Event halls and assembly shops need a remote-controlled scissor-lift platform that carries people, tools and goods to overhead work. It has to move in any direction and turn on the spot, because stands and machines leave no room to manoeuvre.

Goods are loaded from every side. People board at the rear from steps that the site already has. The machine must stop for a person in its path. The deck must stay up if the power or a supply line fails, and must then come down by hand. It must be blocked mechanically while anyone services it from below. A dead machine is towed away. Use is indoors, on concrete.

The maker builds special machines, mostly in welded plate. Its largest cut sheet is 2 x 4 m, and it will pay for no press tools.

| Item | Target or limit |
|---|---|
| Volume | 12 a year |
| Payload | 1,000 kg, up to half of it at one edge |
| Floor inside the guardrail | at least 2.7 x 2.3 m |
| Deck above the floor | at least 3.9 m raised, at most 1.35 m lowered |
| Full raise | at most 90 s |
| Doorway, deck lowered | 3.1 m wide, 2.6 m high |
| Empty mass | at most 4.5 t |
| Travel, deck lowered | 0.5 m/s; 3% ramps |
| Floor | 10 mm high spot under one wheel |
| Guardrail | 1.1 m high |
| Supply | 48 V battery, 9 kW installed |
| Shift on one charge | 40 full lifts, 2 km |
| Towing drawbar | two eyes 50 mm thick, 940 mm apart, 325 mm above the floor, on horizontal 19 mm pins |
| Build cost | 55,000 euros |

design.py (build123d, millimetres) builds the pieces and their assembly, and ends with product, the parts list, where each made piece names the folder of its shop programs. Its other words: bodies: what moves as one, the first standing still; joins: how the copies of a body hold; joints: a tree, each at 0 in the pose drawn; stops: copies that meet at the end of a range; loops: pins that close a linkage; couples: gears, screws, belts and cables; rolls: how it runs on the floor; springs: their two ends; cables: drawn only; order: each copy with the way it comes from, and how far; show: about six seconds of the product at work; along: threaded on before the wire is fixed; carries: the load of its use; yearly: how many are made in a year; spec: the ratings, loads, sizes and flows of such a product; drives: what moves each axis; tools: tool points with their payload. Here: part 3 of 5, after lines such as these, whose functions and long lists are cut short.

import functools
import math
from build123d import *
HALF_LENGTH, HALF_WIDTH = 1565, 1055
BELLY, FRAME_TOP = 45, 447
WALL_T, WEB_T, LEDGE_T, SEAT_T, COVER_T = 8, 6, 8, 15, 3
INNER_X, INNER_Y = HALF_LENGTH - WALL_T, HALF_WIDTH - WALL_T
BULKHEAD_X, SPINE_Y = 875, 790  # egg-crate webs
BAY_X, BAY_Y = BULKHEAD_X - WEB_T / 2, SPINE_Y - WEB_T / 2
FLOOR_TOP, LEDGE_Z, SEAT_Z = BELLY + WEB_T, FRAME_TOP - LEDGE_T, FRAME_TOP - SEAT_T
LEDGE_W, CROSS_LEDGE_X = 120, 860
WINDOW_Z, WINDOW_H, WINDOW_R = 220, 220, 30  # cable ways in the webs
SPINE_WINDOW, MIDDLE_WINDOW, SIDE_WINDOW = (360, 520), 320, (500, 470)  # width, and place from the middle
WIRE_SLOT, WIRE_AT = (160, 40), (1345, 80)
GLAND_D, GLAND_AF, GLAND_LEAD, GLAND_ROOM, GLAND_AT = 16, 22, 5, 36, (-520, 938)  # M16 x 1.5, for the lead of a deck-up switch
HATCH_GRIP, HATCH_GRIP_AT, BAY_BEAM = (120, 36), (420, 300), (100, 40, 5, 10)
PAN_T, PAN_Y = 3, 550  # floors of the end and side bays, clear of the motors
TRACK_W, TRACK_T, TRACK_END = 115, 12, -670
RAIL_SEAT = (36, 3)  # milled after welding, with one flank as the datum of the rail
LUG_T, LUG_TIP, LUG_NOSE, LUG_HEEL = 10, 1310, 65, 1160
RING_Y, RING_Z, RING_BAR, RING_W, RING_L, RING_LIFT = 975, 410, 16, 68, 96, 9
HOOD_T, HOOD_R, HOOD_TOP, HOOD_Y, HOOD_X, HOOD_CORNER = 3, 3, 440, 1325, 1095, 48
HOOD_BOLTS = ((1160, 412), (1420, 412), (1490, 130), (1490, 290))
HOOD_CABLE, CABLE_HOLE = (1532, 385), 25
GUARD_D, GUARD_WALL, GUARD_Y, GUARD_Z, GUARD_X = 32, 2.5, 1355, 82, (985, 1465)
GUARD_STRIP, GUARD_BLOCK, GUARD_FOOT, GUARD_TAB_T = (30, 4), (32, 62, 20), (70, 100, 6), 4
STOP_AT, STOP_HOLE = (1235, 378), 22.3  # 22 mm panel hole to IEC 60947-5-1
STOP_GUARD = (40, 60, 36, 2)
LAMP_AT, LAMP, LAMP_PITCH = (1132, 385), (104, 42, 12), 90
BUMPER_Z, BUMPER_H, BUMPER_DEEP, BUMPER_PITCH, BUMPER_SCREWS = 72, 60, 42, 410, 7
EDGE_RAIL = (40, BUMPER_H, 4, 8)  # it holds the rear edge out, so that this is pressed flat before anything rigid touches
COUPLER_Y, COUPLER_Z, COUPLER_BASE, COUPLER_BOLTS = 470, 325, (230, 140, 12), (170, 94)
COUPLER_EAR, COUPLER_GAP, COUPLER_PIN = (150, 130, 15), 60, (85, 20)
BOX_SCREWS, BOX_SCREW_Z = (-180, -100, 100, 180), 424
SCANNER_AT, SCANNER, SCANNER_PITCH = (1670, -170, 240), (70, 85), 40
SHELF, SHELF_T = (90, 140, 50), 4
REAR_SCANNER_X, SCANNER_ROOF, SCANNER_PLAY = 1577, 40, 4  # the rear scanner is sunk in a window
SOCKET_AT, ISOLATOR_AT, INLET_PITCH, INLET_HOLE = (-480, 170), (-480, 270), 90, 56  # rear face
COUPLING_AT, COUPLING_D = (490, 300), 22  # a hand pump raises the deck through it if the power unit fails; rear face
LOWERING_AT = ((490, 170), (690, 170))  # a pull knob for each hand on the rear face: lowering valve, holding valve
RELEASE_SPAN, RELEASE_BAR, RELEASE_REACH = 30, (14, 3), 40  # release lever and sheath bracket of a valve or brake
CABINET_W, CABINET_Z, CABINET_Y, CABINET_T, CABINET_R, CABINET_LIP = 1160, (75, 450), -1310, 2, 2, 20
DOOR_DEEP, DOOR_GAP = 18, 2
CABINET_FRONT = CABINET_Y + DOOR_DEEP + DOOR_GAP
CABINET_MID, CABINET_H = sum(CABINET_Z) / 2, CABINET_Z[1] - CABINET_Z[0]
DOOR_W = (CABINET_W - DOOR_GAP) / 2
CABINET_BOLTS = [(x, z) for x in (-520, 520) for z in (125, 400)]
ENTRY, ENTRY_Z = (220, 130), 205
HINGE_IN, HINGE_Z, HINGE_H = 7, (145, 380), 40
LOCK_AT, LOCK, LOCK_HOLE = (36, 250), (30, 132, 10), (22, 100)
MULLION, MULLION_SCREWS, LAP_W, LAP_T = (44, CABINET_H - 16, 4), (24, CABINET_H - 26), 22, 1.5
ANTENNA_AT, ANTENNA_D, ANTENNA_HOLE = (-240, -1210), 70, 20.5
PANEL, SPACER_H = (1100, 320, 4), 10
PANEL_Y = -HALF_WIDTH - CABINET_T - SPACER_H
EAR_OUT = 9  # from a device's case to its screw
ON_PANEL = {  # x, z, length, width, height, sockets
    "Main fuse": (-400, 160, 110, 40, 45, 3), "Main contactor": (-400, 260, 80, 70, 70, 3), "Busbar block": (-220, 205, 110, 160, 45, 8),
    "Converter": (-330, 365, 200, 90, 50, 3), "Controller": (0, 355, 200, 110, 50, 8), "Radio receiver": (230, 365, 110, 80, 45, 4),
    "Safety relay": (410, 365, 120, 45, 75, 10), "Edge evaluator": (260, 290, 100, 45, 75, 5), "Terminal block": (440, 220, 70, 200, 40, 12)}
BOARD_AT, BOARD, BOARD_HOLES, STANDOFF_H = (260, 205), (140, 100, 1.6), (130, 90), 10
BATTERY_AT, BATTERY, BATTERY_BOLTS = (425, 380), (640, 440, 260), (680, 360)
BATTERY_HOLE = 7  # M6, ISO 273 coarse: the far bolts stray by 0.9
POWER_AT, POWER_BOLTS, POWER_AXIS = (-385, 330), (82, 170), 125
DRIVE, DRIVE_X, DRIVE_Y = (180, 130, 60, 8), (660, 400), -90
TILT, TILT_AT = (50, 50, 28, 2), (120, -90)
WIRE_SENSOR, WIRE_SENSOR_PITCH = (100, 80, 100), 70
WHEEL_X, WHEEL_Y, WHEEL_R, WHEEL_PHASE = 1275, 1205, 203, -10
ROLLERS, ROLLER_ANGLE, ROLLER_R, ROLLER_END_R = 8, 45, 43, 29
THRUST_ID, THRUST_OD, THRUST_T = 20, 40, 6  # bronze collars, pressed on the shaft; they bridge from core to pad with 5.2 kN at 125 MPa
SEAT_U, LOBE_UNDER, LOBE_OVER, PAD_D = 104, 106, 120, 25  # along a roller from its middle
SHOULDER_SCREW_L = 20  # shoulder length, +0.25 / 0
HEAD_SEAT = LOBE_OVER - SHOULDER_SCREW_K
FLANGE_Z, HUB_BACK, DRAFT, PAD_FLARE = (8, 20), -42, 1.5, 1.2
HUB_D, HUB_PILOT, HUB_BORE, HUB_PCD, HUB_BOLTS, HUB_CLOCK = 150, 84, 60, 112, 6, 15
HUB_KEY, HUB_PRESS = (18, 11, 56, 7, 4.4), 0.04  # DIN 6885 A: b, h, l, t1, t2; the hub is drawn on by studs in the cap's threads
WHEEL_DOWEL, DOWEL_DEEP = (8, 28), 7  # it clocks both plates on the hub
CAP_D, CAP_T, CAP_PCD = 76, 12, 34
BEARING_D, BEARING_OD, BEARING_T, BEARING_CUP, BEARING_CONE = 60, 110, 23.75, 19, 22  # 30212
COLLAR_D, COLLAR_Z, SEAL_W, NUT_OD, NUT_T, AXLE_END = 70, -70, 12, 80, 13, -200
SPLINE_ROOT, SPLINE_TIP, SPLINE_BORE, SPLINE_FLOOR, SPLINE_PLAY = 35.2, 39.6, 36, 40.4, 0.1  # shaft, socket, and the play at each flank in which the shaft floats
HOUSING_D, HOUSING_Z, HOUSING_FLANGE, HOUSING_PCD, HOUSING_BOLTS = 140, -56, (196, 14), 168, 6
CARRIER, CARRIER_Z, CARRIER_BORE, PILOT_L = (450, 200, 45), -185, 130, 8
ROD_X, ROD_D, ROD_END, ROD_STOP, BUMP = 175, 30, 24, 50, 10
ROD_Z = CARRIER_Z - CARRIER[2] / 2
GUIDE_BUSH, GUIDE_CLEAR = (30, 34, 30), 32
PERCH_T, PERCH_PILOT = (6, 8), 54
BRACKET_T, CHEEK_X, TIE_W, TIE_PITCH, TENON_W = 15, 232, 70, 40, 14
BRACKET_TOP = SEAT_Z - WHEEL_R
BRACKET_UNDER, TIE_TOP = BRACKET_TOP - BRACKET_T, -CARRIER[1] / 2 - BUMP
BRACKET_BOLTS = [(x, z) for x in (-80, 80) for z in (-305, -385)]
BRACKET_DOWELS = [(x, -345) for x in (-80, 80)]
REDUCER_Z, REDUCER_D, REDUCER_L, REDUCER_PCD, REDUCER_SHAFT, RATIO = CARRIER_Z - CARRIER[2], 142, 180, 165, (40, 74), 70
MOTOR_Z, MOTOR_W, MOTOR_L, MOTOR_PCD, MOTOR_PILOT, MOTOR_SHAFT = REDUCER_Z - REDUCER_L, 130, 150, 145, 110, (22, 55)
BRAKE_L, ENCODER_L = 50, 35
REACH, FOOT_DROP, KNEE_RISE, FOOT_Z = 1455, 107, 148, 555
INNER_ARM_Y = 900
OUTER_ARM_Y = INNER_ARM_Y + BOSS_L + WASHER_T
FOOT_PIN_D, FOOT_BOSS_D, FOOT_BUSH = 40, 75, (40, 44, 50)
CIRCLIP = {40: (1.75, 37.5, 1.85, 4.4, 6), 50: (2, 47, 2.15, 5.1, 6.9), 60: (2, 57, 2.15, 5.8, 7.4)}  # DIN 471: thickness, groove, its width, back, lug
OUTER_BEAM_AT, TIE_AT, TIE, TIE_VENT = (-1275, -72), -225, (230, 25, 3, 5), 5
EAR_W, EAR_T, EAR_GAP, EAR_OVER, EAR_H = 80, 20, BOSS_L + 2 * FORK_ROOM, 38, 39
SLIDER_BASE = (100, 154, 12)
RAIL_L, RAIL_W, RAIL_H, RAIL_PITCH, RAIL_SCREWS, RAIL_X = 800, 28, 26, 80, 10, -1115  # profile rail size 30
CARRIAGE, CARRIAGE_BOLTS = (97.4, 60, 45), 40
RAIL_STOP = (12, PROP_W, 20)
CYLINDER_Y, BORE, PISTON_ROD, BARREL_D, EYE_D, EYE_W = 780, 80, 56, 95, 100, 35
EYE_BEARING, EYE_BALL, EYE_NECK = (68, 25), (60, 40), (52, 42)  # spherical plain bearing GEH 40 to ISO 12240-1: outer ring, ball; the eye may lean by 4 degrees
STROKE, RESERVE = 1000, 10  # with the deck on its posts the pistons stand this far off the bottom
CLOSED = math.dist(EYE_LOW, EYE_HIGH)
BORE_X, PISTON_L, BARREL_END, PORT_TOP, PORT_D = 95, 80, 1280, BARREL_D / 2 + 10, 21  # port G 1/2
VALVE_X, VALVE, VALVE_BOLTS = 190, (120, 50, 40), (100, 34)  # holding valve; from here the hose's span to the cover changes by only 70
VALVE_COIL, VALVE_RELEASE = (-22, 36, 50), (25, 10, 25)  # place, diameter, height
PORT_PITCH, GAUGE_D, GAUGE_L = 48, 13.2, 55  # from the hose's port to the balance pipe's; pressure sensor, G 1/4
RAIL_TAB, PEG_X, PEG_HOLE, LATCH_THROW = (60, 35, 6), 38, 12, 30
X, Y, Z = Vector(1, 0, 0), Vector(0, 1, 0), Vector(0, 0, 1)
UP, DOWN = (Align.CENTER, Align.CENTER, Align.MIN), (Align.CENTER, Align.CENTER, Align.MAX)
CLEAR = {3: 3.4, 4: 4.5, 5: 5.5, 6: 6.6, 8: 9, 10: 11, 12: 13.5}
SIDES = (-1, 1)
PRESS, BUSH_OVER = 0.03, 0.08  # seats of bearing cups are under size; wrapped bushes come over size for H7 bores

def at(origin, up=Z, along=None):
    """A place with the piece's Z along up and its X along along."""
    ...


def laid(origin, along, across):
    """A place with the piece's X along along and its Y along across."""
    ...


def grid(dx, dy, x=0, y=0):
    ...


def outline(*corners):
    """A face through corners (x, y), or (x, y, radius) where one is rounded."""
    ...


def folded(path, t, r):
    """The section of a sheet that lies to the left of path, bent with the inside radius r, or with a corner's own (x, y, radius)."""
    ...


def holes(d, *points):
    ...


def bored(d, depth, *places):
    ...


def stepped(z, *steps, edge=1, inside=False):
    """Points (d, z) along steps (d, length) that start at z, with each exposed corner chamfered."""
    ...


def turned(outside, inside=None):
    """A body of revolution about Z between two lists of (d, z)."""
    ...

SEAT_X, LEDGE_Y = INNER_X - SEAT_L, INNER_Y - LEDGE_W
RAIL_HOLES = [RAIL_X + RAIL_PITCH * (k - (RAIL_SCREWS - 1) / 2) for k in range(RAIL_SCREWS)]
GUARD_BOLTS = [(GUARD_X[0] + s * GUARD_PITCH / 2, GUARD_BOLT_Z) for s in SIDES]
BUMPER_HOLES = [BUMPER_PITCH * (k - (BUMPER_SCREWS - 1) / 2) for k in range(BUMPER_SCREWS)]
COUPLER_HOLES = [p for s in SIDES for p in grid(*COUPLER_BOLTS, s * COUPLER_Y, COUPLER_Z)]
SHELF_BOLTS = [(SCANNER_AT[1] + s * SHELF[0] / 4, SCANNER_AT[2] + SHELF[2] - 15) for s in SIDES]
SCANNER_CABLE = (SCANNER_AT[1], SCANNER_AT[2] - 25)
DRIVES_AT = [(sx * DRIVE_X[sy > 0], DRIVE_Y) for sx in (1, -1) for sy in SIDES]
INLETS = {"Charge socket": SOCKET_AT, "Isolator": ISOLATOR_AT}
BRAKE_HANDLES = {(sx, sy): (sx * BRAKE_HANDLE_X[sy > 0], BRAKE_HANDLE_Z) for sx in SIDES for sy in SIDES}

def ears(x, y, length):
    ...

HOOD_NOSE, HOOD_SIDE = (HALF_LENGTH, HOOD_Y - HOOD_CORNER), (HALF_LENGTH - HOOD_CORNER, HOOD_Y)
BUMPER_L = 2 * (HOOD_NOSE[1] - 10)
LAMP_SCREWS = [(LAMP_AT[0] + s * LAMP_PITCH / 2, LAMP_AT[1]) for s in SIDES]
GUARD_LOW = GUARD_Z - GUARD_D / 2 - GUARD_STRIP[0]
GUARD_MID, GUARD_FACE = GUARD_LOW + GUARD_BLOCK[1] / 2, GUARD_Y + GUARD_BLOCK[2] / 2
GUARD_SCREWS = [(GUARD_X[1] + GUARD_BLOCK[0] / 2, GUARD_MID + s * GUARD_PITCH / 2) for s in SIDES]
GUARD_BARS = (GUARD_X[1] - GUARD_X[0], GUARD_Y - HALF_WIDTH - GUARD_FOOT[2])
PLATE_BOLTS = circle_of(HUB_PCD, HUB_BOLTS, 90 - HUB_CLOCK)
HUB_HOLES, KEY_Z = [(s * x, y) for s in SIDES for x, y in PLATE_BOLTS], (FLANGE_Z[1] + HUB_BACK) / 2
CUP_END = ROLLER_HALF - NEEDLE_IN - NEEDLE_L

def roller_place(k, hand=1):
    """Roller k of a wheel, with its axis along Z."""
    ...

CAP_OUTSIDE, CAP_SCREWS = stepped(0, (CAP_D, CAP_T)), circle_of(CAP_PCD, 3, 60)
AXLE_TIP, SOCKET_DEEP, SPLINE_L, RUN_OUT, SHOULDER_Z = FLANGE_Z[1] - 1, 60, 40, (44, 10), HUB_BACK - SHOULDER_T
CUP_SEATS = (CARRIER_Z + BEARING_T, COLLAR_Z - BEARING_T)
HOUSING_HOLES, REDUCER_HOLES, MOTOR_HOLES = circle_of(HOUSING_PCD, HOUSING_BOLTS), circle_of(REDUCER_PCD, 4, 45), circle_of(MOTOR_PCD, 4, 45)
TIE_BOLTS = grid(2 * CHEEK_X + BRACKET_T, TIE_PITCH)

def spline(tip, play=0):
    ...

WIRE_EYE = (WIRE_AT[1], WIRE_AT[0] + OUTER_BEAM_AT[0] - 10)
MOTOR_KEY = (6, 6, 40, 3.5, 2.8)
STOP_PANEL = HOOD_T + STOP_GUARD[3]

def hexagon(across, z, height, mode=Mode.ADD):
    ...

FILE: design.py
def make_standoff():
    with BuildPart() as standoff:
        hexagon(5.5, 0, STANDOFF_H)
        Cylinder(1.5, 6, align=DOWN)
        bored(3, 7, (0, 0, STANDOFF_H))
    return standoff.part


def key(b, h, length, *_):
    """DIN 6885 A, along Z, with its underside on x = 0."""
    with BuildPart() as body:
        with BuildSketch(Plane.YZ):
            SlotOverall(length, b, rotation=90)
        extrude(amount=h)
    return body.part


def circlip(d):
    t, groove, _, back, lug = CIRCLIP[d]
    with BuildPart() as clip:
        with BuildSketch():
            with Locations((0, 0.2 * back)):
                Circle(groove / 2 + 0.8 * back)
            Rectangle(16, groove / 2 + lug - 1, align=DOWN[1:])
            Circle(groove / 2, mode=Mode.SUBTRACT)
            Rectangle(5.6, d, align=DOWN[1:], mode=Mode.SUBTRACT)
            holes(2.5, *[(s * 5.3, 3.6 - groove / 2 - lug) for s in SIDES])
        extrude(amount=t)
    return clip.part


def make_grease_nipple():
    with BuildPart() as nipple:
        add(turned([(10, -5.5), (10, 0), (6.5, 0), (6.5, 4.5), (4.6, 6), (4.6, 7), (6.5, 8.5), (4, 11)]))
        hexagon(11, 0, 3)
    return nipple.part


def make_bearing_cup():
    return turned([(BEARING_OD - 3, 0), (BEARING_OD, 1.5), (BEARING_OD, BEARING_CUP)], [(90.9, 0), (101, BEARING_CUP)])


def make_bearing_cone():
    """Inner ring with its rollers and cage."""
    front = BEARING_T - BEARING_CONE
    return turned([(72, front), (91.7, front + 0.1), (100.9, BEARING_CUP), (82, BEARING_CUP + 1), (82, BEARING_T)], [(BEARING_D, front), (BEARING_D, BEARING_T - 2), (BEARING_D + 4, BEARING_T)])


def make_shaft_seal():
    return turned([(BEARING_OD, 0), (BEARING_OD, SEAL_W)], [(BEARING_OD - 6, 0), (BEARING_OD - 6, 8), (COLLAR_D + 8, 8), (COLLAR_D + 8, 2), (COLLAR_D, 2), (COLLAR_D, SEAL_W)])


def make_lock_nut():
    with BuildPart() as body:
        add(turned([(NUT_OD - 7, 0), (NUT_OD, 2), (NUT_OD, NUT_T)], [(BEARING_D, 0), (BEARING_D, NUT_T)]))
        with PolarLocations(NUT_OD / 2, 4):
            Box(6, 7, NUT_T, align=UP, mode=Mode.SUBTRACT)
    return body.part

def rail_section(length, play):
    w, waist = RAIL_W / 2 + play, 10.25 + play
    half = [(w, -play), (w, 12), (waist, 15), (waist, 18), (w, 21), (w, RAIL_H + play)]
    with BuildPart() as bar:
        with BuildSketch(Plane.YZ):
            add(outline(*half, *[(-y, z) for y, z in half[::-1]]))
        extrude(amount=length / 2, both=True)
    return bar.part


def make_profile_rail():
    with BuildPart() as rail:
        add(rail_section(RAIL_L, 0))
        for d, depth in ((CLEAR[8], RAIL_H), (14, 12)):
            bored(d, depth, *[(x - RAIL_X, 0, RAIL_H) for x in RAIL_HOLES])
    return rail.part


def make_carriage():
    length, w, h = CARRIAGE
    with BuildPart() as carriage:
        with Locations((0, 0, 6)):
            Box(70, w, h - 6, align=UP)
            Box(length, w - 2, h - 8, align=UP)
        add(rail_section(length, 0.1), mode=Mode.SUBTRACT)
        bored(8, 10, *[(*p, h) for p in grid(CARRIAGE_BOLTS, CARRIAGE_BOLTS)])
    return carriage.part


# Bought units

FLANGE_L, GEAR_D, SUN_Z = 22, 112, -120  # in the reducer
INPUT_D, ROTOR_D = 44, 64


def square(width, z, length, corner=8):
    with BuildPart() as block:
        with BuildSketch(Plane.XY.offset(z)):
            RectangleRounded(width, width, corner)
        extrude(amount=length)
    return block.part


def octagon(z, length):
    with BuildPart() as case:
        with BuildSketch(Plane.XY.offset(z)):
            RegularPolygon(MOTOR_W / 2, 8, major_radius=False, rotation=22.5)
        extrude(amount=length)
    return case.part


def keyway(size, d, z):
    with Locations((d / 2 - size[3], 0, z)):
        add(key(*size), mode=Mode.SUBTRACT)


def make_reducer_housing():
    """Its flange lies on z = 0 and the output points to +Z."""
    with BuildPart() as housing:
        add(turned([(REDUCER_D - 8, -REDUCER_L), (REDUCER_D - 8, 0), (CARRIER_BORE - 0.05, 0), (CARRIER_BORE - 0.05, PILOT_L)]))
        add(square(REDUCER_D, 0, -FLANGE_L))
        add(square(MOTOR_W, -REDUCER_L, FLANGE_L))
        add(turned([(MOTOR_PILOT, -REDUCER_L), (MOTOR_PILOT, 6 - REDUCER_L), (INPUT_D + 0.1, 6 - REDUCER_L), (INPUT_D + 0.1, SUN_Z - 11), (GEAR_D + 0.1, SUN_Z - 11),
                    (GEAR_D + 0.1, -30), (REDUCER_SHAFT[0] + 10.1, -30), (REDUCER_SHAFT[0] + 10.1, PILOT_L)]), mode=Mode.SUBTRACT)
        bored(10, 19, *[(*p, 0) for p in REDUCER_HOLES])
        bored(8, 18, *[at((*p, -REDUCER_L), -Z) for p in MOTOR_HOLES])
    return housing.part


def make_reducer_output():
    d, length = REDUCER_SHAFT
    with BuildPart() as output:
        add(turned([(GEAR_D, SUN_Z + 0.1), (GEAR_D, -30.1), (d + 10, -30.1), (d + 10, 12), (d, 12), (d, length - SPLINE_L - 8)]))
        with BuildSketch(Plane.XY.offset(length - SPLINE_L - 8)):
            add(spline(SPLINE_TIP))
        extrude(amount=SPLINE_L + 8)
    return output.part


def make_reducer_input():
    d, length = MOTOR_SHAFT
    with BuildPart() as sun:
        add(turned([(INPUT_D, 8 - REDUCER_L), (INPUT_D, SUN_Z - 10.9), (INPUT_D + 16, SUN_Z - 10.9), (INPUT_D + 16, SUN_Z)]))
        with Locations((0, 0, -REDUCER_L)):
            Cylinder(d / 2, length + 1, align=UP, mode=Mode.SUBTRACT)
            Box(d / 2 + MOTOR_KEY[4], MOTOR_KEY[0], length + 1, align=(Align.MIN, Align.CENTER, Align.MIN), mode=Mode.SUBTRACT)
    return sun.part


MOTOR_PLUGS = {"power": -MOTOR_L + 25, "brake": -MOTOR_L - BRAKE_L / 2, "encoder": -MOTOR_L - BRAKE_L - ENCODER_L / 2}
PLUG_TOP = MOTOR_W / 2 + 20
BRAKE_LEVER = laid((MOTOR_W / 2, 0, MOTOR_PLUGS["brake"]), -Y, -Z)


def release_lever(place, reach=RELEASE_REACH):
    with Locations(place):
        with GridLocations(0, RELEASE_SPAN, 1, 2):
            Box(*RELEASE_BAR, reach + RELEASE_BAR[0] / 2, align=UP)
        with Locations(at((0, 0, reach), Y)):
            Cylinder(1, RELEASE_SPAN)


def sheath_seat(place, reach=RELEASE_REACH):
    return place * at((0, (RELEASE_SPAN + RELEASE_BAR[1]) / 2, reach), Y)


def plug(d, z):
    with Locations(at((0, PLUG_TOP, z), Y)):
        Cylinder(d / 2, 45, align=DOWN)


def make_motor_stator():
    """Its flange lies on z = 0."""
    with BuildPart() as stator:
        add(square(MOTOR_W, 0, -12))
        add(octagon(-12, 12 - MOTOR_L))
        Cylinder(MOTOR_PILOT / 2 - 0.02, 5, align=UP)
        plug(28, MOTOR_PLUGS["power"])
        add(turned([(30.1, -MOTOR_L), (30.1, 15 - MOTOR_L), (ROTOR_D + 1, 15 - MOTOR_L), (ROTOR_D + 1, -20), (30.1, -20), (30.1, 5)]), mode=Mode.SUBTRACT)
        bored(CLEAR[8], 12, *[(*p, 0) for p in MOTOR_HOLES])
    return stator.part


def make_motor_rotor():
    (d, length), tail = MOTOR_SHAFT, -MOTOR_L - BRAKE_L - 15
    with BuildPart() as rotor:
        add(turned([(15, tail), (15, -MOTOR_L), (30, -MOTOR_L), (30, 15.1 - MOTOR_L), (ROTOR_D, 15.1 - MOTOR_L), (ROTOR_D, -20.1), (30, -20.1), (30, 5), (d - 0.02, 5), (d - 0.02, length - 1), (d - 2, length)]))
        keyway(MOTOR_KEY, d, length - 24)
    return rotor.part


def make_motor_brake():
    with BuildPart() as brake:
        add(octagon(-MOTOR_L, -BRAKE_L))
        plug(18, MOTOR_PLUGS["brake"])
        release_lever(BRAKE_LEVER)
        bored(15.2, BRAKE_L, (0, 0, -MOTOR_L))
    return brake.part


def make_motor_encoder():
    top = -MOTOR_L - BRAKE_L
    with BuildPart() as encoder:
        add(turned([(88, top - ENCODER_L), (96, top - ENCODER_L + 4), (96, top)]))
        plug(20, MOTOR_PLUGS["encoder"])
        bored(15.2, 16, (0, 0, top))
    return encoder.part


def cylinder_eye(x, way):
    """Its neck reaches along way."""
    with Locations((x + way * EYE_NECK[0] / 2, 0, 0)):
        Box(EYE_NECK[0], EYE_W, EYE_NECK[1])
    with Locations(at((x, 0, 0), Y)):
        Cylinder(EYE_D / 2, EYE_W)
        Cylinder((EYE_BEARING[0] - PRESS) / 2, EYE_W, mode=Mode.SUBTRACT)


def make_eye_race():
    with BuildPart() as race:
        add(turned(stepped(-EYE_BEARING[1] / 2, EYE_BEARING)))
        Sphere(EYE_BALL[0] / 2 + 0.04, mode=Mode.SUBTRACT)
    return race.part


def make_eye_ball():
    d, width = EYE_BALL
    with BuildPart() as ball:
        Sphere(d / 2)
        Cylinder(d, width, mode=Mode.INTERSECT)
        add(turned(stepped(-width / 2, (FOOT_PIN_D, width), edge=0.6, inside=True)), mode=Mode.SUBTRACT)
    return ball.part


def make_cylinder_barrel():
    """Its eye lies at the origin and the rod points to +X."""
    gland = BORE_X + PISTON_L + STROKE
    with BuildPart() as barrel_:
        with Locations(at((0, 0, 0), X)):
            add(turned([(BARREL_D - 12, EYE_NECK[0]), (BARREL_D, EYE_NECK[0] + 6), (BARREL_D, BARREL_END - 6), (BARREL_D - 12, BARREL_END)]))
            add(turned([(BORE, BORE_X), (BORE, gland), (PISTON_ROD + 0.1, gland), (PISTON_ROD + 0.1, BARREL_END)]), mode=Mode.SUBTRACT)
        cylinder_eye(0, 1)
        with Locations((VALVE_X + VALVE[0] / 2, 0, PORT_TOP)):  # the valve's pad, with a gallery to the foot of the bore
            Box(VALVE_X, VALVE[1], PORT_TOP - BORE / 2 - 1, align=(Align.MAX, Align.CENTER, Align.MAX))
        bored(6, 12, *[(*p, PORT_TOP) for p in grid(*VALVE_BOLTS, VALVE_X)])
    return barrel_.part


def make_cylinder_rod():
    piston, shank = BORE_X + RESERVE, CLOSED - EYE_NECK[0]
    with BuildPart() as rod:
        with Locations(at((0, 0, 0), X)):
            add(turned([(BORE - 0.1, piston), (BORE - 0.1, piston + PISTON_L), (PISTON_ROD, piston + PISTON_L), (PISTON_ROD, shank)]))
        cylinder_eye(CLOSED, -1)
    return rod.part


VALVE_PORT, BALANCE_PORT = (at((s * PORT_PITCH / 2, VALVE[1] / 2, VALVE[2] / 2), Y) for s in SIDES)
GAUGE_PORT, VALVE_LEVER = at((-VALVE[0] / 2, 0, VALVE[2] / 2), -X), Pos(VALVE_RELEASE[0], 0, VALVE[2])


def make_holding_valve():
    """It lies on the cylinder's pad. Only the hose's port is ahead of the poppet: the other two are open to the cylinder."""
    with BuildPart() as valve:
        Box(*VALVE, align=UP)
        for (x, d, height), y in ((VALVE_COIL, 0), (VALVE_RELEASE, (VALVE_RELEASE[1] - RELEASE_SPAN) / 2)):
            with Locations((x, y, VALVE[2])):
                Cylinder(d / 2, height, align=UP)
        release_lever(VALVE_LEVER)
        bored(CLEAR[6], VALVE[2], *[(*p, VALVE[2]) for p in grid(*VALVE_BOLTS)])
        bored(PORT_D, 16, VALVE_PORT, BALANCE_PORT)
        bored(GAUGE_D, 15, GAUGE_PORT)
    return valve.part


def make_pressure_sensor():
    with BuildPart() as sensor:
        add(turned([(GAUGE_D - 2, -12), (GAUGE_D, -11), (GAUGE_D, 0), (20, 0), (20, GAUGE_L - 2), (16, GAUGE_L)]))
        hexagon(22, 0, 10)
    return sensor.part


def make_pump_coupling():
    with BuildPart() as coupling:
        add(turned([(COUPLING_D, -30), (COUPLING_D, 0), (20, 0), (20, 30), (16, 34)]))
        hexagon(27, 0, 10)
    return coupling.part


def make_burst_valve():
    with BuildPart() as valve:
        add(turned([(PORT_D, -13), (PORT_D, 0), (18, 0), (18, 40)]))
        hexagon(27, 0, 24)
    return valve.part


def sockets(length, width, height, count):
    """The row of sockets on a case, along its longer side."""
    pitch = (max(length, width) - 10) / count
    return [(u, 0, height) if length >= width else (0, u, height) for u in (pitch * (k - (count - 1) / 2) for k in range(count))]


def device(length, width, height, count):
    """A case on two screw ears, with keyed sockets in its face."""
    size = min(14, (max(length, width) - 10) / count - 3, width - 6)
    with BuildPart() as case:
        Box(length, width, height, align=UP)
        fillet(case.edges().filter_by(Axis.Z), 3)
        with BuildSketch():
            SlotOverall(length + 2 * EAR_OUT + 12, 12)
            holes(CLEAR[4], *ears(0, 0, length))
        extrude(amount=3)
        with BuildSketch(Plane.XY.offset(height)):
            with Locations(*[p[:2] for p in sockets(length, width, height, count)]):
                RegularPolygon(size / 2, 5)
        extrude(amount=-2, mode=Mode.SUBTRACT)
    return case.part


BATTERY_POSTS = [(-250, y) for y in (-150, -50, 50, 150)]  # plus, minus, data, charge
POWER_POSTS, POWER_PORTS, POWER_TOP = [(130, 0), (0, 0)], [(0, -40), (0, 40), (-38, 0)], 235  # motor, valve; cylinders, hand pump
POWER_BLOCK = (110, 130, POWER_TOP - 20)
POWER_LEVER = (laid((0, POWER_BLOCK[1] / 2, LOWERING_AT[0][1] - FLOOR_TOP), -Z, -X), LOWERING_AT[0][0] - POWER_AT[1] - POWER_BLOCK[1] / 2)


def make_battery():
    length, width, height = BATTERY
    with BuildPart() as battery:
        Box(*BATTERY, align=UP)
        fillet(battery.edges().filter_by(Axis.Z), 10)
        with BuildSketch():
            RectangleRounded(BATTERY_BOLTS[0] + 30, BATTERY_BOLTS[1] + 30, 10)
            holes(BATTERY_HOLE, *grid(*BATTERY_BOLTS))
        extrude(amount=5)
        with Locations(*[(*p, height) for p in BATTERY_POSTS]):
            Cylinder(16, 15, align=UP)
    return battery.part


def make_power_unit():
    """Tank, valve block and motor in line."""
    with BuildPart() as unit:
        with BuildSketch():
            RectangleRounded(POWER_BOLTS[0] + 28, POWER_BOLTS[1] + 30, 8)
            holes(CLEAR[6], *grid(*POWER_BOLTS))
        extrude(amount=5)
        Box(*POWER_BLOCK, align=UP)
        release_lever(*POWER_LEVER)
        with BuildSketch(Plane.YZ.offset(-55)):
            with Locations((0, POWER_AXIS)):
                RectangleRounded(260, 220, 30)
        extrude(amount=-350)
        with Locations(at((55, 0, POWER_AXIS), X)):
            Cylinder(75, 270, align=UP)
        with Locations(*[(*p, POWER_TOP) for p in (*POWER_POSTS, *POWER_PORTS)]):
            Cylinder(14, 50, align=DOWN)
        with Locations((-340, 70, POWER_TOP)):
            Cylinder(22, 25, align=UP)  # filler and breather
    return unit.part


def make_wire_sensor():
    """It hangs under z = 0."""
    with BuildPart() as sensor:
        Box(*WIRE_SENSOR, align=DOWN)
        fillet(sensor.edges().filter_by(Axis.Y).group_by(Axis.Z)[0], 40)
        with Locations((WIRE_EYE[1] - OUTER_BEAM_AT[0] - WIRE_AT[0], 0, 0)):
            Cylinder(6, 2, align=UP)
        bored(6, 12, *[(s * WIRE_SENSOR_PITCH / 2, 0, 0) for s in SIDES])
    return sensor.part


def make_wire_eye():
    with BuildPart() as eye:
        add(turned([(6, -10), (6, 0), (14, 0), (14, 4), (6, 6)]))
        with Locations(at((0, 0, 13), X)):
            Torus(7, 2.5)
    return eye.part


def make_scanner():
    """It hangs under z = 0."""
    d, h = SCANNER
    with BuildPart() as scanner:
        add(turned([(d - 10, -h), (d, 5 - h), (d, 25 - h), (d - 4, 25 - h), (d - 4, 45 - h), (d, 45 - h), (d, 0)]))
        bored(4, 8, *[(0, s * SCANNER_PITCH / 2, 0) for s in SIDES])
    return scanner.part


def make_lamp():
    length, width, height = LAMP
    with BuildPart() as lamp:
        with BuildSketch():
            RectangleRounded(length, width, 10)
            holes(CLEAR[3], *[(s * LAMP_PITCH / 2, 0) for s in SIDES])
        extrude(amount=height / 2)
        with BuildSketch():
            with GridLocations(0, width / 2, 1, 2):
                SlotOverall(length - 10, 13)
        extrude(amount=height)
    return lamp.part


def make_safety_edge():
    """Along X, with its back on z = 0; caps close both ends."""
    half, length, wall = BUMPER_H / 2, BUMPER_L / 2, 6
    with BuildPart() as edge:
        with BuildSketch(Plane.YZ):
            add(outline((-half, 0), (half, 0), (half, BUMPER_DEEP, half - 2), (-half, BUMPER_DEEP, half - 2)))
        extrude(amount=length, both=True)
        with BuildSketch(Plane.YZ):
            add(outline((wall - half, wall), (half - wall, wall), (half - wall, BUMPER_DEEP - wall, half - wall - 2), (wall - half, BUMPER_DEEP - wall, half - wall - 2)))
        extrude(amount=length - wall, both=True, mode=Mode.SUBTRACT)
        bored(CLEAR[6], wall, *[(x, 0, wall) for x in BUMPER_HOLES])
        bored(13, 10, *[(x, 0, BUMPER_DEEP) for x in BUMPER_HOLES])
    return edge.part


def make_stop_body():
    return turned([(22, -13), (22, 0), (29.5, 0), (29.5, 10), (27.5, 11)])


def make_stop_head():
    with BuildPart() as head:
        add(turned([(18, 11), (18, 20), (40, 20), (40, 39)]))
        fillet(head.edges().group_by(Axis.Z)[-1], 6)
    return head.part


def make_stop_contacts():
    with BuildPart() as contacts:
        add(square(29.5, -13, -6, 2))
        with Locations((0, 0, -19)):
            Box(20, 38, 28, align=DOWN)
    return contacts.part


def inlet(knob):
    """A flanged fitting for the rear plate, with its flange on z = 0."""
    with BuildPart() as body:
        add(turned([(INLET_HOLE - 1, -60), (INLET_HOLE - 1, 22), (INLET_HOLE - 7, 25)]))
        with BuildSketch():
            RectangleRounded(INLET_PITCH + 20, 70, 12)
            holes(CLEAR[6], *[(s * INLET_PITCH / 2, 0) for s in SIDES])
        extrude(amount=5)
        if knob:
            Box(*knob, align=UP)
        else:
            bored(12, 20, *[(s * 12, 0, 25) for s in SIDES])
    return body.part


def make_lowering_knob():
    with BuildPart() as knob:
        add(turned([(12, -12), (12, 0), (6, 0), (6, 28), (40, 32), (40, 40), (34, 43)]))
        hexagon(17, 0, 6)
    return knob.part


def make_brake_handle():
    """Pulled and given a quarter turn, it stays out."""
    with BuildPart() as handle:
        add(turned([(12, -12), (12, 0), (8, 0), (8, 40)]))
        hexagon(17, 0, 6)
        with Locations(at((-35, 0, 40), X)):
            add(turned(stepped(0, (16, 70), edge=2)))
    return handle.part


def make_cable_gland():
    with BuildPart() as gland:
        add(turned([(GLAND_D, -10), (GLAND_D, 0), (21, 0), (21, 18), (14, 24)]))
        hexagon(GLAND_AF, 0, 5)
        bored(GLAND_LEAD + 0.2, 34, (0, 0, 24))
    return gland.part


def make_antenna():
    return turned([(20, -12), (20, 0), (ANTENNA_D, 0), (ANTENNA_D, 2), (ANTENNA_D - 8, 4)])


def make_hinge_leaf():
    """Its pin is the Z axis; the cabinet's side lies toward +X and its back toward +Y."""
    wall = HINGE_IN - CABINET_T
    with BuildPart() as leaf:
        with BuildSketch():
            add(folded([(wall, 45), (wall, 21), (-15, 21), (-15, 1.5), (0, 1.5)], -3, 4))
            Circle(4)
            Circle(2.05, mode=Mode.SUBTRACT)
        extrude(amount=HINGE_H / 4 - 0.1, both=True)
    return leaf.part


def make_hinge_fork():
    wall = HINGE_IN - CABINET_T
    with BuildPart() as fork:
        with Locations(*[(0, 0, s * 3 * HINGE_H / 8) for s in SIDES]):
            Cylinder(4, HINGE_H / 4)
            Box(20, wall, HINGE_H / 4, align=(Align.MAX, Align.MAX, Align.CENTER))
        Cylinder(2, HINGE_H)
    return fork.part


SPINDLE_Y, CAM_Z = 30, -DOOR_DEEP - DOOR_GAP - CABINET_T - MULLION[2]


def make_lock_body():
    """On the door's face, z = 0."""
    with BuildPart() as body:
        with BuildSketch():
            SlotOverall(LOCK[1], LOCK[0], rotation=90)
        extrude(amount=3)
        with BuildSketch():
            RectangleRounded(LOCK_HOLE[0] - 0.4, LOCK_HOLE[1] - 0.4, 3)
        extrude(amount=-16)
        bored(12.1, 19, (0, SPINDLE_Y, 3))
    return body.part


def make_lock_cap():
    with BuildPart() as cap:
        with BuildSketch(Plane.XY.offset(-CABINET_T)):
            RectangleRounded(LOCK_HOLE[0] + 4, LOCK_HOLE[1] + 16, 4)
            RectangleRounded(LOCK_HOLE[0] - 0.4, LOCK_HOLE[1] - 0.4, 3, mode=Mode.SUBTRACT)
        extrude(amount=-14)
    return cap.part


def make_lock_handle():
    with BuildPart() as handle:
        with BuildSketch(Plane.XY.offset(3.1)):
            SlotOverall(LOCK[1] - 14, LOCK[0] - 10, rotation=90)
        extrude(amount=LOCK[2] - 3.1)
        with Locations((0, SPINDLE_Y, 4)):
            Cylinder(6, 20.1, align=DOWN)
    return handle.part


def make_lock_cam():
    with BuildPart() as cam:
        with Locations((0, SPINDLE_Y, -16.1)):
            Cylinder(9, -CAM_Z - 16.1, align=DOWN)
        with BuildSketch(Plane.XY.offset(CAM_Z)):
            with Locations((-10, SPINDLE_Y)):
                SlotOverall(38, 18)
        extrude(amount=-4)
    return cam.part


LATCH_KNOB_X = -27


def make_latch():
    """On the handrail's inner face, with its bolt shot across the joint at x = 0."""
    with BuildPart() as latch:
        with Locations((-40, 0, 0)):
            Box(70, 26, 14, align=UP)
        bored(8.2, 70, at((-5, 0, 7), X))
        with BuildSketch(Plane.XY.offset(7)):
            with Locations((LATCH_KNOB_X - LATCH_THROW / 2, 0)):
                SlotCenterToCenter(LATCH_THROW, 6.2)
        extrude(amount=7, mode=Mode.SUBTRACT)
    return latch.part


def make_latch_bolt():
    with BuildPart() as bolt:
        with Locations(at((-45, 0, 7), X)):
            add(turned(stepped(0, (8, 45 + LATCH_THROW))))
        with Locations((LATCH_KNOB_X, 0, 7)):
            add(turned([(6, 0), (6, 13), *stepped(13, (11, 10))]))
    return bolt.part


def make_latch_keeper():
    with BuildPart() as keeper:
        with Locations((17, 0, 0)):
            Box(24, 26, 14, align=UP)
        bored(8.2, 24, at((29, 0, 7), X))
    return keeper.part


# Placing and order of assembly

PLACES, BODIES, JOINS, GROUPS, JOINTS, LOOPS, STOPS, COUPLES, SPRINGS, DRIVES, TREADS = {}, {"chassis": []}, [], [], [], [], [], [], [], [], []
HOME, CORNERS = Location(), [(sx, sy) for sx in (1, -1) for sy in SIDES]
REAR_SCANNER = Rot(0, 0, 180) * Pos(REAR_SCANNER_X, *SCANNER_AT[1:])


def xyz(vector):
    return [round(v, 4) for v in vector]


def corner_name(sx, sy):
    return f"{'front' if sx > 0 else 'rear'} {side_name(sy)}"


def side_name(sy):
    return "left" if sy > 0 else "right"


def direction(place, way=Z):
    return (place * Pos(way)).position - place.position


def joint(name, kind, on, moves, point, axis, **more):
    JOINTS.append({"name": name, "type": kind, "on": on, "moves": moves, "at": xyz(point), "axis": xyz(axis), **more})


class Build:
    """A sub-assembly in a frame of its own: it places copies and keeps the steps that put them together."""

    def __init__(self, name, body="chassis", frame=HOME, reach=4000):
        self.name, self.body, self.frame, self.reach, self.steps = name, body, frame, reach, []

    def point(self, *p):
        return (self.frame * Pos(*p)).position

    def copy(self, piece, place=HOME, body=None, **joins):
        PLACES.setdefault(piece, []).append(self.frame * place)
        name = f"{piece}-{len(PLACES[piece])}"
        BODIES.setdefault(body or self.body, []).append(name)
        JOINS.extend([name, other, kind] for kind, others in joins.items() for other in ([others] if isinstance(others, str) else others))
        return name

    def step(self, copies, way=Z, travel=None, **more):
        self.steps.append({"put": copies, "from": xyz(direction(self.frame, way)), "travel": travel or self.reach, **more})
        return copies

    def put(self, piece, place=HOME, way=Z, travel=None, body=None, **joins):
        return self.step([self.copy(piece, place, body, **joins)], way, travel)[0]

    def drive(self, piece, places, travel=80, body=None, **joins):
        """Screws and the like, each along its own axis."""
        ways = {}
        for place in places:
            ways.setdefault(tuple(xyz(direction(place))), []).append(self.copy(piece, place, body, **joins))
        return [name for way, copies in ways.items() for name in self.step(copies, Vector(way), travel)]

    def reach_in(self, piece, places):
        """Nuts on the inside of an end plate, brought down past its ledge."""
        path = [xyz(direction(places[0]) * (LEDGE_W + 20)), [0, 0, FRAME_TOP]]
        self.steps.append({"put": [self.copy(piece, place) for place in places], "path": path})

    def fit(self, other, way=Z, travel=None):
        GROUPS.append({"group": other.name, "steps": other.steps})
        self.step(["@" + other.name], way, travel)


def lashing_ring(build, place, base):
    build.step([build.copy("Ring clip", place, weld=base), build.copy("Lashing ring", place)], direction(place), 200)


def slide_track(build, piece, y, z, up, body, base):
    """A track with its rail stops; it returns what slider needs to add the rail and the fork that runs on it."""
    bed = z + up.Z * TRACK_T
    track_ = build.put(piece, at((0, y, z), up), up, weld=base)
    for s in SIDES if up == Z else (1,):  # under the deck its end tube is the rear stop
        build.put("Rail stop", at((RAIL_X + s * (RAIL_L + RAIL_STOP[0]) / 2, y, bed + up.Z * RAIL_SEAT[1]), up), up, weld=track_)
    return y, bed, up, body


def slider(build, y, bed, up, body):
    rail, carriage = build.step([build.copy("Profile rail", at((RAIL_X, y, bed), up)), build.copy("Carriage", at((-REACH, y, bed), up), body)], up)
    places = [at((x, y, bed + up.Z * (RAIL_H - 12)), up) for x in RAIL_HOLES]
    build.drive("Cap screw M8x25", places[1:])
    build.step([build.copy("Cap screw M8x25", places[0])], up, 80, aside={carriage: [300, 0, 0]})
    fork(build, "Slider base", SLIDER_BASE[2], at((-REACH, y, bed + up.Z * CARRIAGE[2]), up, -X), body, "Countersunk screw M8x20", grid(CARRIAGE_BOLTS, CARRIAGE_BOLTS))
    return carriage


def fork(build, base, t, place, body, screw, spots):
    unit = Build(f"fork {len(PLACES.get('Fork ear', ())) // 2 + 1}", body, place, 200)
    plate = unit.put(base)
    for y in (-EAR_GAP / 2, EAR_GAP / 2 + EAR_T):
        unit.put("Fork ear", laid((0, y, t + EAR_H), X, Z), weld=plate)
    build.fit(unit, direction(place))
    build.drive(screw, [place * Pos(*p, t) for p in spots], body=body)


def frame_weldment():
    frame = Build("frame")
    floor = frame.put("Floor", Pos(0, 0, BELLY))
    spines = [frame.put("Spine", at((0, s * SPINE_Y + WEB_T / 2, 0), -Y), weld=floor) for s in SIDES]
    webs = {s: frame.put("Bulkhead", at((s * BULKHEAD_X - WEB_T / 2, 0, 0), X), weld=[floor, *spines]) for s in SIDES}
    sides = {s: frame.put(f"{side_name(s).title()} side plate", at((0, s * (HALF_WIDTH - WALL_T / 2) + WALL_T / 2, 0), -Y), s * Y, weld=list(webs.values())) for s in SIDES}
    ends = {s: frame.put("Front plate" if s > 0 else "Rear plate", at((s * (HALF_LENGTH - WALL_T / 2) - WALL_T / 2, 0, 0), X), s * X, weld=[*spines, *sides.values()]) for s in SIDES}
    for s in SIDES:
        frame.put("End floor", Pos(0, 0, BELLY) if s > 0 else Pos(0, 0, BELLY + PAN_T) * Rot(0, 180, 0), -Z, weld=[webs[s], ends[s]])
        frame.put("Side floor", Pos(0, s * (BAY_Y + WEB_T + INNER_Y) / 2, BELLY), -Z, weld=[spines[s > 0], sides[s], *webs.values()])
    frame.put("Bay beam", laid((0, 0, FRAME_TOP - BAY_BEAM[1] / 2), Y, -X), weld=spines)
    ledges = {s: frame.put("Side ledge", laid((0, s * (LEDGE_Y + LEDGE_W / 2), FRAME_TOP - LEDGE_T * (s > 0)), X, s * Y), weld=[sides[s], *webs.values()]) for s in SIDES}
    seats = {(sx, sy): frame.put("Drive seat", laid((sx * WHEEL_X, sy * WHEEL_Y, SEAT_Z), sy * X, sy * Y), weld=[sides[sy], ends[sx], spines[sy > 0], ledges[sy]]) for sx, sy in CORNERS}
    for s in SIDES:
        frame.put("Cross ledge", laid((s * CROSS_LEDGE_X, 0, LEDGE_Z), s * X, s * Y), weld=[webs[s], *ledges.values()])
        frame.put("End ledge", laid((s * (INNER_X - LEDGE_W / 2), 0, LEDGE_Z), s * X, s * Y), weld=[ends[s], seats[s, -1], seats[s, 1]])
        frame.put("Riser", Pos(REACH, s * INNER_ARM_Y, FRAME_TOP), weld=seats[1, s])
    tracks = {s: slide_track(frame, "Lower track", s * OUTER_ARM_Y, FRAME_TOP, Z, f"lower {side_name(s)} slider", [seats[-1, s], ledges[s]]) for s in SIDES}
    for sx, sy in CORNERS:
        lug = frame.put("Lug plate", at((sx * BULKHEAD_X - sy * LUG_T / 2, 0, 0), sy * X, sy * Y), sy * Y, weld=sides[sy])
        strip = frame.put("Lug strip", at((sx * BULKHEAD_X, 0, 0), sy * X, sy * Y), sx * X, 60, weld=[lug, sides[sy]])
        lashing_ring(frame, at((sx * BULKHEAD_X, sy * LUG_TIP, RING_Z), sy * Y, -sy * X), strip)
        turned_up = (sx, sy) == (1, -1)
        lashing_ring(frame, at((sx * HALF_LENGTH, sy * RING_Y, RING_Z - (RING_L / 2 if turned_up else 0)), sx * X, (-sx if turned_up else sx) * Y), ends[sx])
    frame.put("Edge rail", laid((-HALF_LENGTH - EDGE_RAIL[0] / 2, 0, BUMPER_Z), Y, -X), -X, weld=ends[-1])
    frame.put("Scanner roof", REAR_SCANNER, -X, weld=ends[-1])
    return frame, tracks


def hood(agv, sx, sy):
    unit, hand = Build(f"{corner_name(sx, sy)} hood", reach=600), "Left" if sx * sy > 0 else "Right"
    turn, face = Rot(0, 0, 90 - 90 * sx), lambda y, z, out=0: at((sx * (HALF_LENGTH + out), sy * y, z), sx * X, sx * Y)
    wall = unit.put(f"{hand} hood wall", turn)
    top = unit.put(f"{hand} hood top", turn, weld=wall)
    unit.put("Hood gusset", laid((sx * (HOOD_SIDE[0] - 2.2), sy * (HOOD_Y - HOOD_T / 2) + sx * HOOD_T / 2, HOOD_TOP - HOOD_T), sx * X, Z), sy * Y, weld=top)
    unit.put("Guard tab", laid((0, 0, GUARD_MID), sx * X, sy * Y), sy * Y, weld=wall)
    unit.put("Button guard", face(*STOP_AT), sx * X)
    button = face(*STOP_AT, STOP_GUARD[3])
    unit.step([unit.copy("Stop button body", button), unit.copy("Stop button head", button)], sx * X)
    unit.put("Stop button nut", button * Pos(0, 0, -STOP_PANEL - 6), -sx * X, 60)
    unit.put("Stop button contacts", button, -sx * X, 60)
    unit.put("Lamp", face(*LAMP_AT), sx * X)
    unit.drive("Cap screw M3x10", [face(*p, LAMP[2] / 2) for p in LAMP_SCREWS])
    agv.fit(unit, sy * Y)
    agv.drive("Hexagon bolt M8x12", [at((sx * x, sy * (HALF_WIDTH + HOOD_T), z), sy * Y) for x, z in HOOD_BOLTS])


def guard(agv, sx, sy):
    unit, corner = Build(f"{corner_name(sx, sy)} guard", reach=600), Vector(sx * GUARD_X[0], sy * GUARD_Y, GUARD_Z)
    foot = unit.put("Guard foot", at((corner.X, sy * HALF_WIDTH, 0), sy * Y, -sy * X))
    back = unit.put("Guard return", laid(corner - Y * (sy * GUARD_BARS[1] / 2), -sy * Y, -sx * X), sy * Y, weld=foot)
    bar = unit.put("Guard bar", laid(corner + X * (sx * GUARD_BARS[0] / 2), sx * X, sy * Y), sx * X, weld=back)
    strip = unit.put("Guard strip", laid((corner.X, corner.Y, GUARD_LOW + GUARD_STRIP[0] / 2), sx * X, sy * Y), -Z, weld=[foot, back, bar])
    unit.put("Guard block", at((sx * GUARD_SCREWS[0][0], sy * (GUARD_FACE - GUARD_BLOCK[2]), GUARD_MID), sy * Y), sx * X, weld=[bar, strip])
    agv.fit(unit, -Z)
    agv.drive("Hexagon bolt M8x16", [at((sx * x, sy * (HALF_WIDTH + GUARD_FOOT[2]), z), sy * Y) for x, z in GUARD_BOLTS])
    agv.drive("Hexagon bolt M6x20", [at((sx * x, sy * (GUARD_FACE + GUARD_TAB_T), z), sy * Y) for x, z in GUARD_SCREWS])


def wheel_frame(sx, sy):
    return at((sx * WHEEL_X, sy * WHEEL_Y, WHEEL_R), sy * Y, -sy * X)

def drive_module(agv, sx, sy):
    name, frame, turn = corner_name(sx, sy), wheel_frame(sx, sy), Rot(0, 0, WHEEL_PHASE)
    carrier, wheel_, rotor = f"{name} carrier", f"{name} wheel", f"{name} rotor"

    spindle = Build(f"{name} spindle", carrier, frame, 400)
    housing = spindle.put("Bearing housing")

    def bearing(z, way):
        spindle.step([spindle.copy("Bearing cup", at((0, 0, z), way), press=housing), spindle.copy("Bearing cone", at((0, 0, z), way), wheel_)], way)

    bearing(CUP_SEATS[1], Z)
    spindle.put("Shaft seal", Pos(0, 0, HOUSING_Z - SEAL_W), press=housing)
    axle = spindle.put("Axle", turn, body=wheel_)
    bearing(CUP_SEATS[0], -Z)
    spindle.put("Lock nut", at((0, 0, CARRIER_Z), -Z), -Z, body=wheel_)
    spindle.put("Hub key", turn * Pos(HUB_BORE / 2 - HUB_KEY[3], 0, KEY_Z), direction(turn, X), body=wheel_)

    gear, front, back = Build(f"{name} geared motor", carrier, frame, 400), Pos(0, 0, REDUCER_Z), Pos(0, 0, MOTOR_Z)
    _, output, sun = gear.step([gear.copy("Reducer housing", front), gear.copy("Reducer output", front * turn, wheel_), gear.copy("Reducer input", front, rotor)])
    motor = Build(f"{name} motor", carrier, frame, 400)
    motor_parts = motor.step([motor.copy("Motor stator", back), motor.copy("Motor rotor", back, rotor), motor.copy("Motor brake", back), motor.copy("Motor encoder", back)])
    motor.put("Motor key", back * Pos(MOTOR_SHAFT[0] / 2 - MOTOR_KEY[3], 0, MOTOR_SHAFT[1] - 24), X, body=rotor)
    gear.fit(motor, -Z)
    gear.drive("Cap screw M8x25", [at((*p, MOTOR_Z - 12), -Z) for p in MOTOR_HOLES])

    moving = Build(f"{name} carrier", carrier, frame, 600)
    plate = moving.put("Moving plate", Pos(0, 0, CARRIER_Z))
    moving.drive("Guide bush", [at((x, math.copysign(CARRIER[1] / 2 - GUIDE_BUSH[2], y), ROD_Z), Y * math.copysign(1, y)) for x, y in grid(2 * ROD_X, 1)], press=plate)
    moving.fit(gear, -Z)
    moving.drive("Countersunk screw M10x60", [Pos(*p, CARRIER_Z) for p in REDUCER_HOLES])
    moving.fit(spindle)
    moving.drive("Cap screw M10x30", [Pos(*p, CARRIER_Z + HOUSING_FLANGE[1]) for p in HOUSING_HOLES], 300)

    module = Build(f"{name} module", "chassis", frame, 600)
    top = module.put("Bracket top", laid((0, BRACKET_TOP, 0), X, Z))
    for x in (-CHEEK_X, CHEEK_X + BRACKET_T):
        module.put("Bracket cheek", laid((x, 0, 0), Z, Y), -Y, weld=top)
    module.drive("Dowel", [at((x, BRACKET_UNDER + 1, z), Y) for x, z in BRACKET_DOWELS], press=top)
    for s in SIDES:
        seat = CARRIER[1] / 2 + PERCH_T[0]
        rod = module.put("Guide rod", at((s * ROD_X, 0, ROD_Z), Y), -Y)
        spring = module.put("Spring", at((s * ROD_X, seat, ROD_Z), Y), -Y)
        perch = module.put("Spring perch", at((s * ROD_X, CARRIER[1] / 2, ROD_Z), Y), -Y, body=carrier)
        SPRINGS.append({"copy": spring, "from": [carrier, xyz(module.point(s * ROD_X, seat, ROD_Z))], "to": ["chassis", xyz(module.point(s * ROD_X, BRACKET_UNDER, ROD_Z))]})
    module.fit(moving, -Y)
    tie = module.put("Bracket tie", laid((0, TIE_TOP, ROD_Z), X, Z), -Y)
    module.drive("Cap screw M8x30", [at((x, TIE_TOP - BRACKET_T, ROD_Z + z), -Y) for x, z in TIE_BOLTS])
    agv.fit(module, -Z)
    agv.drive("Countersunk screw M12x30", [frame * at((x, BRACKET_TOP + SEAT_T, z), Y) for x, z in BRACKET_BOLTS])

    joint(f"{name} suspension", "slide", "chassis", carrier, module.point(ROD_X, 0, ROD_Z), Z, range=[-BUMP, BUMP])
    STOPS.extend([{"joint": f"{name} suspension", "at": BUMP, "between": [perch, rod]}, {"joint": f"{name} suspension", "at": -BUMP, "between": [plate, tie]}])
    joint(wheel_, "hinge", carrier, wheel_, module.point(0, 0, CUP_SEATS[1]), Y)
    joint(rotor, "hinge", carrier, rotor, module.point(0, 0, MOTOR_Z), Y)
    COUPLES.append({"follows": rotor, "drive": wheel_, "ratio": RATIO, "between": [sun, output], "unit": True})
    DRIVES.append({"joint": wheel_, "by": motor_parts[:2], "rated": 300, "peak": 750, "speed": 142, "brake": True})  # 4.8 and 12 N m x 70 x 0.9; held to 30 m/min
    return axle


def wheel(agv, sx, sy, axle):
    name, frame, hand = f"{corner_name(sx, sy)} wheel", wheel_frame(sx, sy), -sx * sy
    unit, plate, treads = Build(name, name, frame * Rot(0, 0, WHEEL_PHASE), 500), f"{side_name(-hand).title()} wheel plate", []
    hub = unit.put("Hub", press=axle)
    unit.put("Wheel dowel", Pos(0, HUB_PCD / 2, -WHEEL_DOWEL[1] / 2), press=hub)
    unit.put(plate, Rot(0, 180, 0), -Z)
    unit.drive("Cap screw M10x25", [at((-hand * x, y, -FLANGE_Z[1]), -Z) for x, y in PLATE_BOLTS])
    unit.put(plate)  # it floats on pilot and dowel until the rollers are in; each is slid between its pads and screwed at once
    for k in range(ROLLERS):
        body, place = f"{corner_name(sx, sy)} roller {k + 1}", roller_place(k, hand)
        roller = Build(body, body, unit.frame * place, 250)
        core = roller.put("Roller core")
        treads.append(roller.put("Roller tread", overmould=core))  # cast round the core, which lies in the mould
        roller.drive("Needle bearing", [at((0, 0, s * CUP_END), s * Z) for s in SIDES], press=core)
        shaft = roller.put("Roller shaft", body=name)
        roller.drive("Roller washer", [at((0, 0, s * (SEAT_U - THRUST_T)), s * Z) for s in SIDES], body=name, press=shaft)
        unit.fit(roller, direction(place, Y))
        unit.drive("Shoulder screw", [place * at((0, 0, s * (HEAD_SEAT - SHOULDER_SCREW_L)), s * Z) for s in SIDES])
        joint(body, "hinge", name, body, roller.point(0, 0, 0), direction(roller.frame))
    unit.drive("Cap screw M10x25", [Pos(hand * x, y, FLANGE_Z[1]) for x, y in PLATE_BOLTS])
    agv.fit(unit, sy * Y)
    agv.put("Hub cap", unit.frame * Pos(0, 0, FLANGE_Z[1]), sy * Y, body=name)
    agv.drive("Countersunk screw M10x30", [unit.frame * Pos(*p, FLANGE_Z[1] + CAP_T) for p in CAP_SCREWS], body=name)
    TREADS.append([name, *treads])


def mount(build, piece, place, length, screw="Cap screw M4x8"):
    name = build.put(piece, place, direction(place))
    build.drive(screw, [place * Pos(*p, 3) for p in ears(0, 0, length)])
    return name


def on_panel(x, z, out=0):
    return at((x, PANEL_Y - PANEL[2] - out, z), -Y)


def cabinet(agv):
    box = Build("cabinet", reach=1500)
    shell = box.put("Cabinet shell")
    walls = {s: box.put("Cabinet side", at((s * (CABINET_W - CABINET_T) / 2 - CABINET_T / 2, (CABINET_FRONT - HALF_WIDTH) / 2, CABINET_MID), X), s * X, weld=shell) for s in SIDES}
    box.put("Antenna", Pos(*ANTENNA_AT, CABINET_Z[1]))
    box.put("Antenna nut", Pos(*ANTENNA_AT, CABINET_Z[1] - CABINET_T - 5), -Z, 40)
    agv.fit(box, -Y)
    agv.drive("Entry grommet", [at((0, -HALF_WIDTH - CABINET_T, ENTRY_Z), -Y)], 400)
    agv.drive("Spacer", [at((x, PANEL_Y + SPACER_H, z), -Y) for x, z in CABINET_BOLTS], 400)

    panel = Build("panel", reach=400)
    panel.put("Mounting panel", at((0, PANEL_Y, 0), -Y))
    panel.drive("Panel grommet", [on_panel(0, ENTRY_Z)])
    for name, (x, z, length, *_) in ON_PANEL.items():
        mount(panel, name, on_panel(x, z), length)
    panel.drive("Standoff", [on_panel(*p) for p in grid(*BOARD_HOLES, *BOARD_AT)])
    panel.put("IO board", on_panel(*BOARD_AT, STANDOFF_H), -Y)
    panel.drive("Cap screw M3x6", [on_panel(*p, STANDOFF_H + BOARD[2]) for p in grid(*BOARD_HOLES, *BOARD_AT)])
    agv.fit(panel, -Y)
    agv.drive("Cap screw M8x25", [on_panel(*p) for p in CABINET_BOLTS], 400)
    middle = (0, CABINET_FRONT + CABINET_T + MULLION[2], CABINET_MID)
    agv.step([agv.copy("Mullion", at(middle, -Y))], -Y, 400, turn={"at": list(middle), "axis": [0, 1, 0], "angle": 90})
    agv.drive("Cap screw M4x6", [at((x, CABINET_FRONT, z), -Y) for x, z in grid(*MULLION_SCREWS, 0, CABINET_MID)])

    for s, body in ((-1, "plain door"), (1, "lock door")):
        leaf, axis = Build(body, body, reach=400), (s * (CABINET_W / 2 - HINGE_IN), CABINET_Y + HINGE_IN)
        door_ = leaf.put(body.capitalize(), at((s * (DOOR_W + DOOR_GAP) / 2, CABINET_Y, CABINET_MID), -Y))
        for z in HINGE_Z:  # both halves are welded on before coating, and the door is hung on the loose pin
            place = laid((*axis, z), s * X, Y)
            leaf.step([leaf.copy("Hinge fork", place, weld=door_), leaf.copy("Hinge leaf", place, "chassis", weld=walls[s])], Y)
        if s < 0:
            leaf.put("Door lap", at((0, CABINET_Y + DOOR_DEEP, CABINET_MID), Y), Y, weld=door_)
        else:
            lock = at((LOCK_AT[0], CABINET_Y, LOCK_AT[1]), -Y)
            leaf.step([leaf.copy("Lock body", lock), leaf.copy("Lock handle", lock, "lock")], -Y)
            leaf.put("Lock cap", lock, Y)
        agv.fit(leaf, -Y)
        joint(body, "hinge", "chassis", body, (*axis, CABINET_MID), s * Z, range=[0, 95], after={"lock": 90, **({"lock door": 90} if s < 0 else {})})
    agv.put("Lock cam", lock, Y, 30, body="lock")
    joint("lock", "hinge", "lock door", "lock", (lock * Pos(0, SPINDLE_Y)).position, -Y, range=[0, 90])


def grommets(agv):
    for piece, y in (("Web grommet", BAY_Y), ("Wall grommet", INNER_Y)):
        agv.drive(piece, [at((sx * HOOD_CABLE[0], sy * y, HOOD_CABLE[1]), -sy * Y) for sx, sy in CORNERS], 40)
    agv.drive("Wall grommet", [at((INNER_X, *SCANNER_CABLE), -X)], 40)
    agv.drive("Spine grommet", [at((k * SPINE_WINDOW[1], sy * BAY_Y, WINDOW_Z), -sy * Y) for k, sy in ((0, -1), (-1, -1), (-1, 1), (1, 1))], 40)
    agv.drive("Middle grommet", [at((sx * BAY_X, 0, WINDOW_Z), -sx * X) for sx in SIDES], 40)
    agv.drive("Side grommet", [at((sx * BAY_X, sy * SIDE_WINDOW[1], WINDOW_Z), -sx * X) for sx, sy in CORNERS], 40)


def middle_bay(agv):
    for piece, spot, bolts in (("Battery", BATTERY_AT, BATTERY_BOLTS), ("Power unit", POWER_AT, POWER_BOLTS)):
        agv.put(piece, Pos(*spot, FLOOR_TOP))
        agv.drive("Cap screw M6x12", [Pos(*p, FLOOR_TOP + 5) for p in grid(*bolts, *spot)], 500)
    for spot in DRIVES_AT:
        mount(agv, "Servo drive", Pos(*spot, FLOOR_TOP), DRIVE[0])
    mount(agv, "Tilt sensor", Pos(*TILT_AT, FLOOR_TOP), TILT[0])


def ends(agv):
    def face(y, z, out=0, s=1):
        return at((s * (HALF_LENGTH + out), y, z), s * X, s * Y)

    for s in SIDES:
        unit = Build(f"{side_name(s)} coupler", reach=400)
        base = unit.put("Coupler base", face(s * COUPLER_Y, COUPLER_Z))
        for y in (-COUPLER_GAP / 2, COUPLER_GAP / 2 + COUPLER_EAR[2]):
            unit.put("Coupler ear", laid((HALF_LENGTH + COUPLER_BASE[2], s * COUPLER_Y + y, COUPLER_Z), X, Z), X, weld=base)
        agv.fit(unit, X)
    for s, out, spots in ((-1, EDGE_RAIL[0], BUMPER_HOLES), (1, 0, BUMPER_HOLES[1:-1])):
        agv.put("Safety edge", face(0, BUMPER_Z, out, s), s * X)
        agv.drive("Cap screw M6x12", [face(y, BUMPER_Z, out + 6, s) for y in spots])
    agv.drive("Cap screw M6x20", [face(k * BUMPER_HOLES[-1], BUMPER_Z, 6) for k in SIDES])
    agv.drive("Nut M6", [at((HALF_LENGTH - HOOD_T, k * BUMPER_HOLES[-1], BUMPER_Z), -X) for k in SIDES], 20)
    agv.drive("Lowering knob", [face(*p, 0, -1) for p in LOWERING_AT])
    agv.drive("Brake handle", [at((x, HALF_WIDTH, z), Y) for x, z in BRAKE_HANDLES.values()])
    agv.drive("Pump coupling", [face(*COUPLING_AT, 0, -1)])
    agv.reach_in("Coupling nut", [at((-INNER_X, *COUPLING_AT), X)])
    agv.drive("Hexagon bolt M12x40", [face(*p, COUPLER_BASE[2]) for p in COUPLER_HOLES], 300)
    agv.reach_in("Nut M12", [at((INNER_X, *p), -X) for p in COUPLER_HOLES])
    unit = Build("front scanner", reach=300)
    unit.put("Scanner shelf", Pos(HALF_LENGTH, *SCANNER_AT[1:]))
    for build, place, way in ((unit, Pos(*SCANNER_AT), -Z), (agv, REAR_SCANNER, -X)):
        build.put("Scanner", place, way)
        build.drive("Cap screw M4x10", [place * Pos(0, k * SCANNER_PITCH / 2, SHELF_T) for k in SIDES])
    agv.fit(unit, X)
    agv.drive("Cap screw M6x12", [face(*p, SHELF_T) for p in SHELF_BOLTS], 300)
    agv.put("Front box", way=X)
    agv.drive("Hexagon bolt M6x12", [face(y, BOX_SCREW_Z, HOOD_T) for y in BOX_SCREWS], 300)
    for piece, (y, z) in INLETS.items():
        agv.put(piece, face(y, z, 0, -1), -X)
        agv.drive("Cap screw M6x12", [face(y + s * INLET_PITCH / 2, z, 5, -1) for s in SIDES])
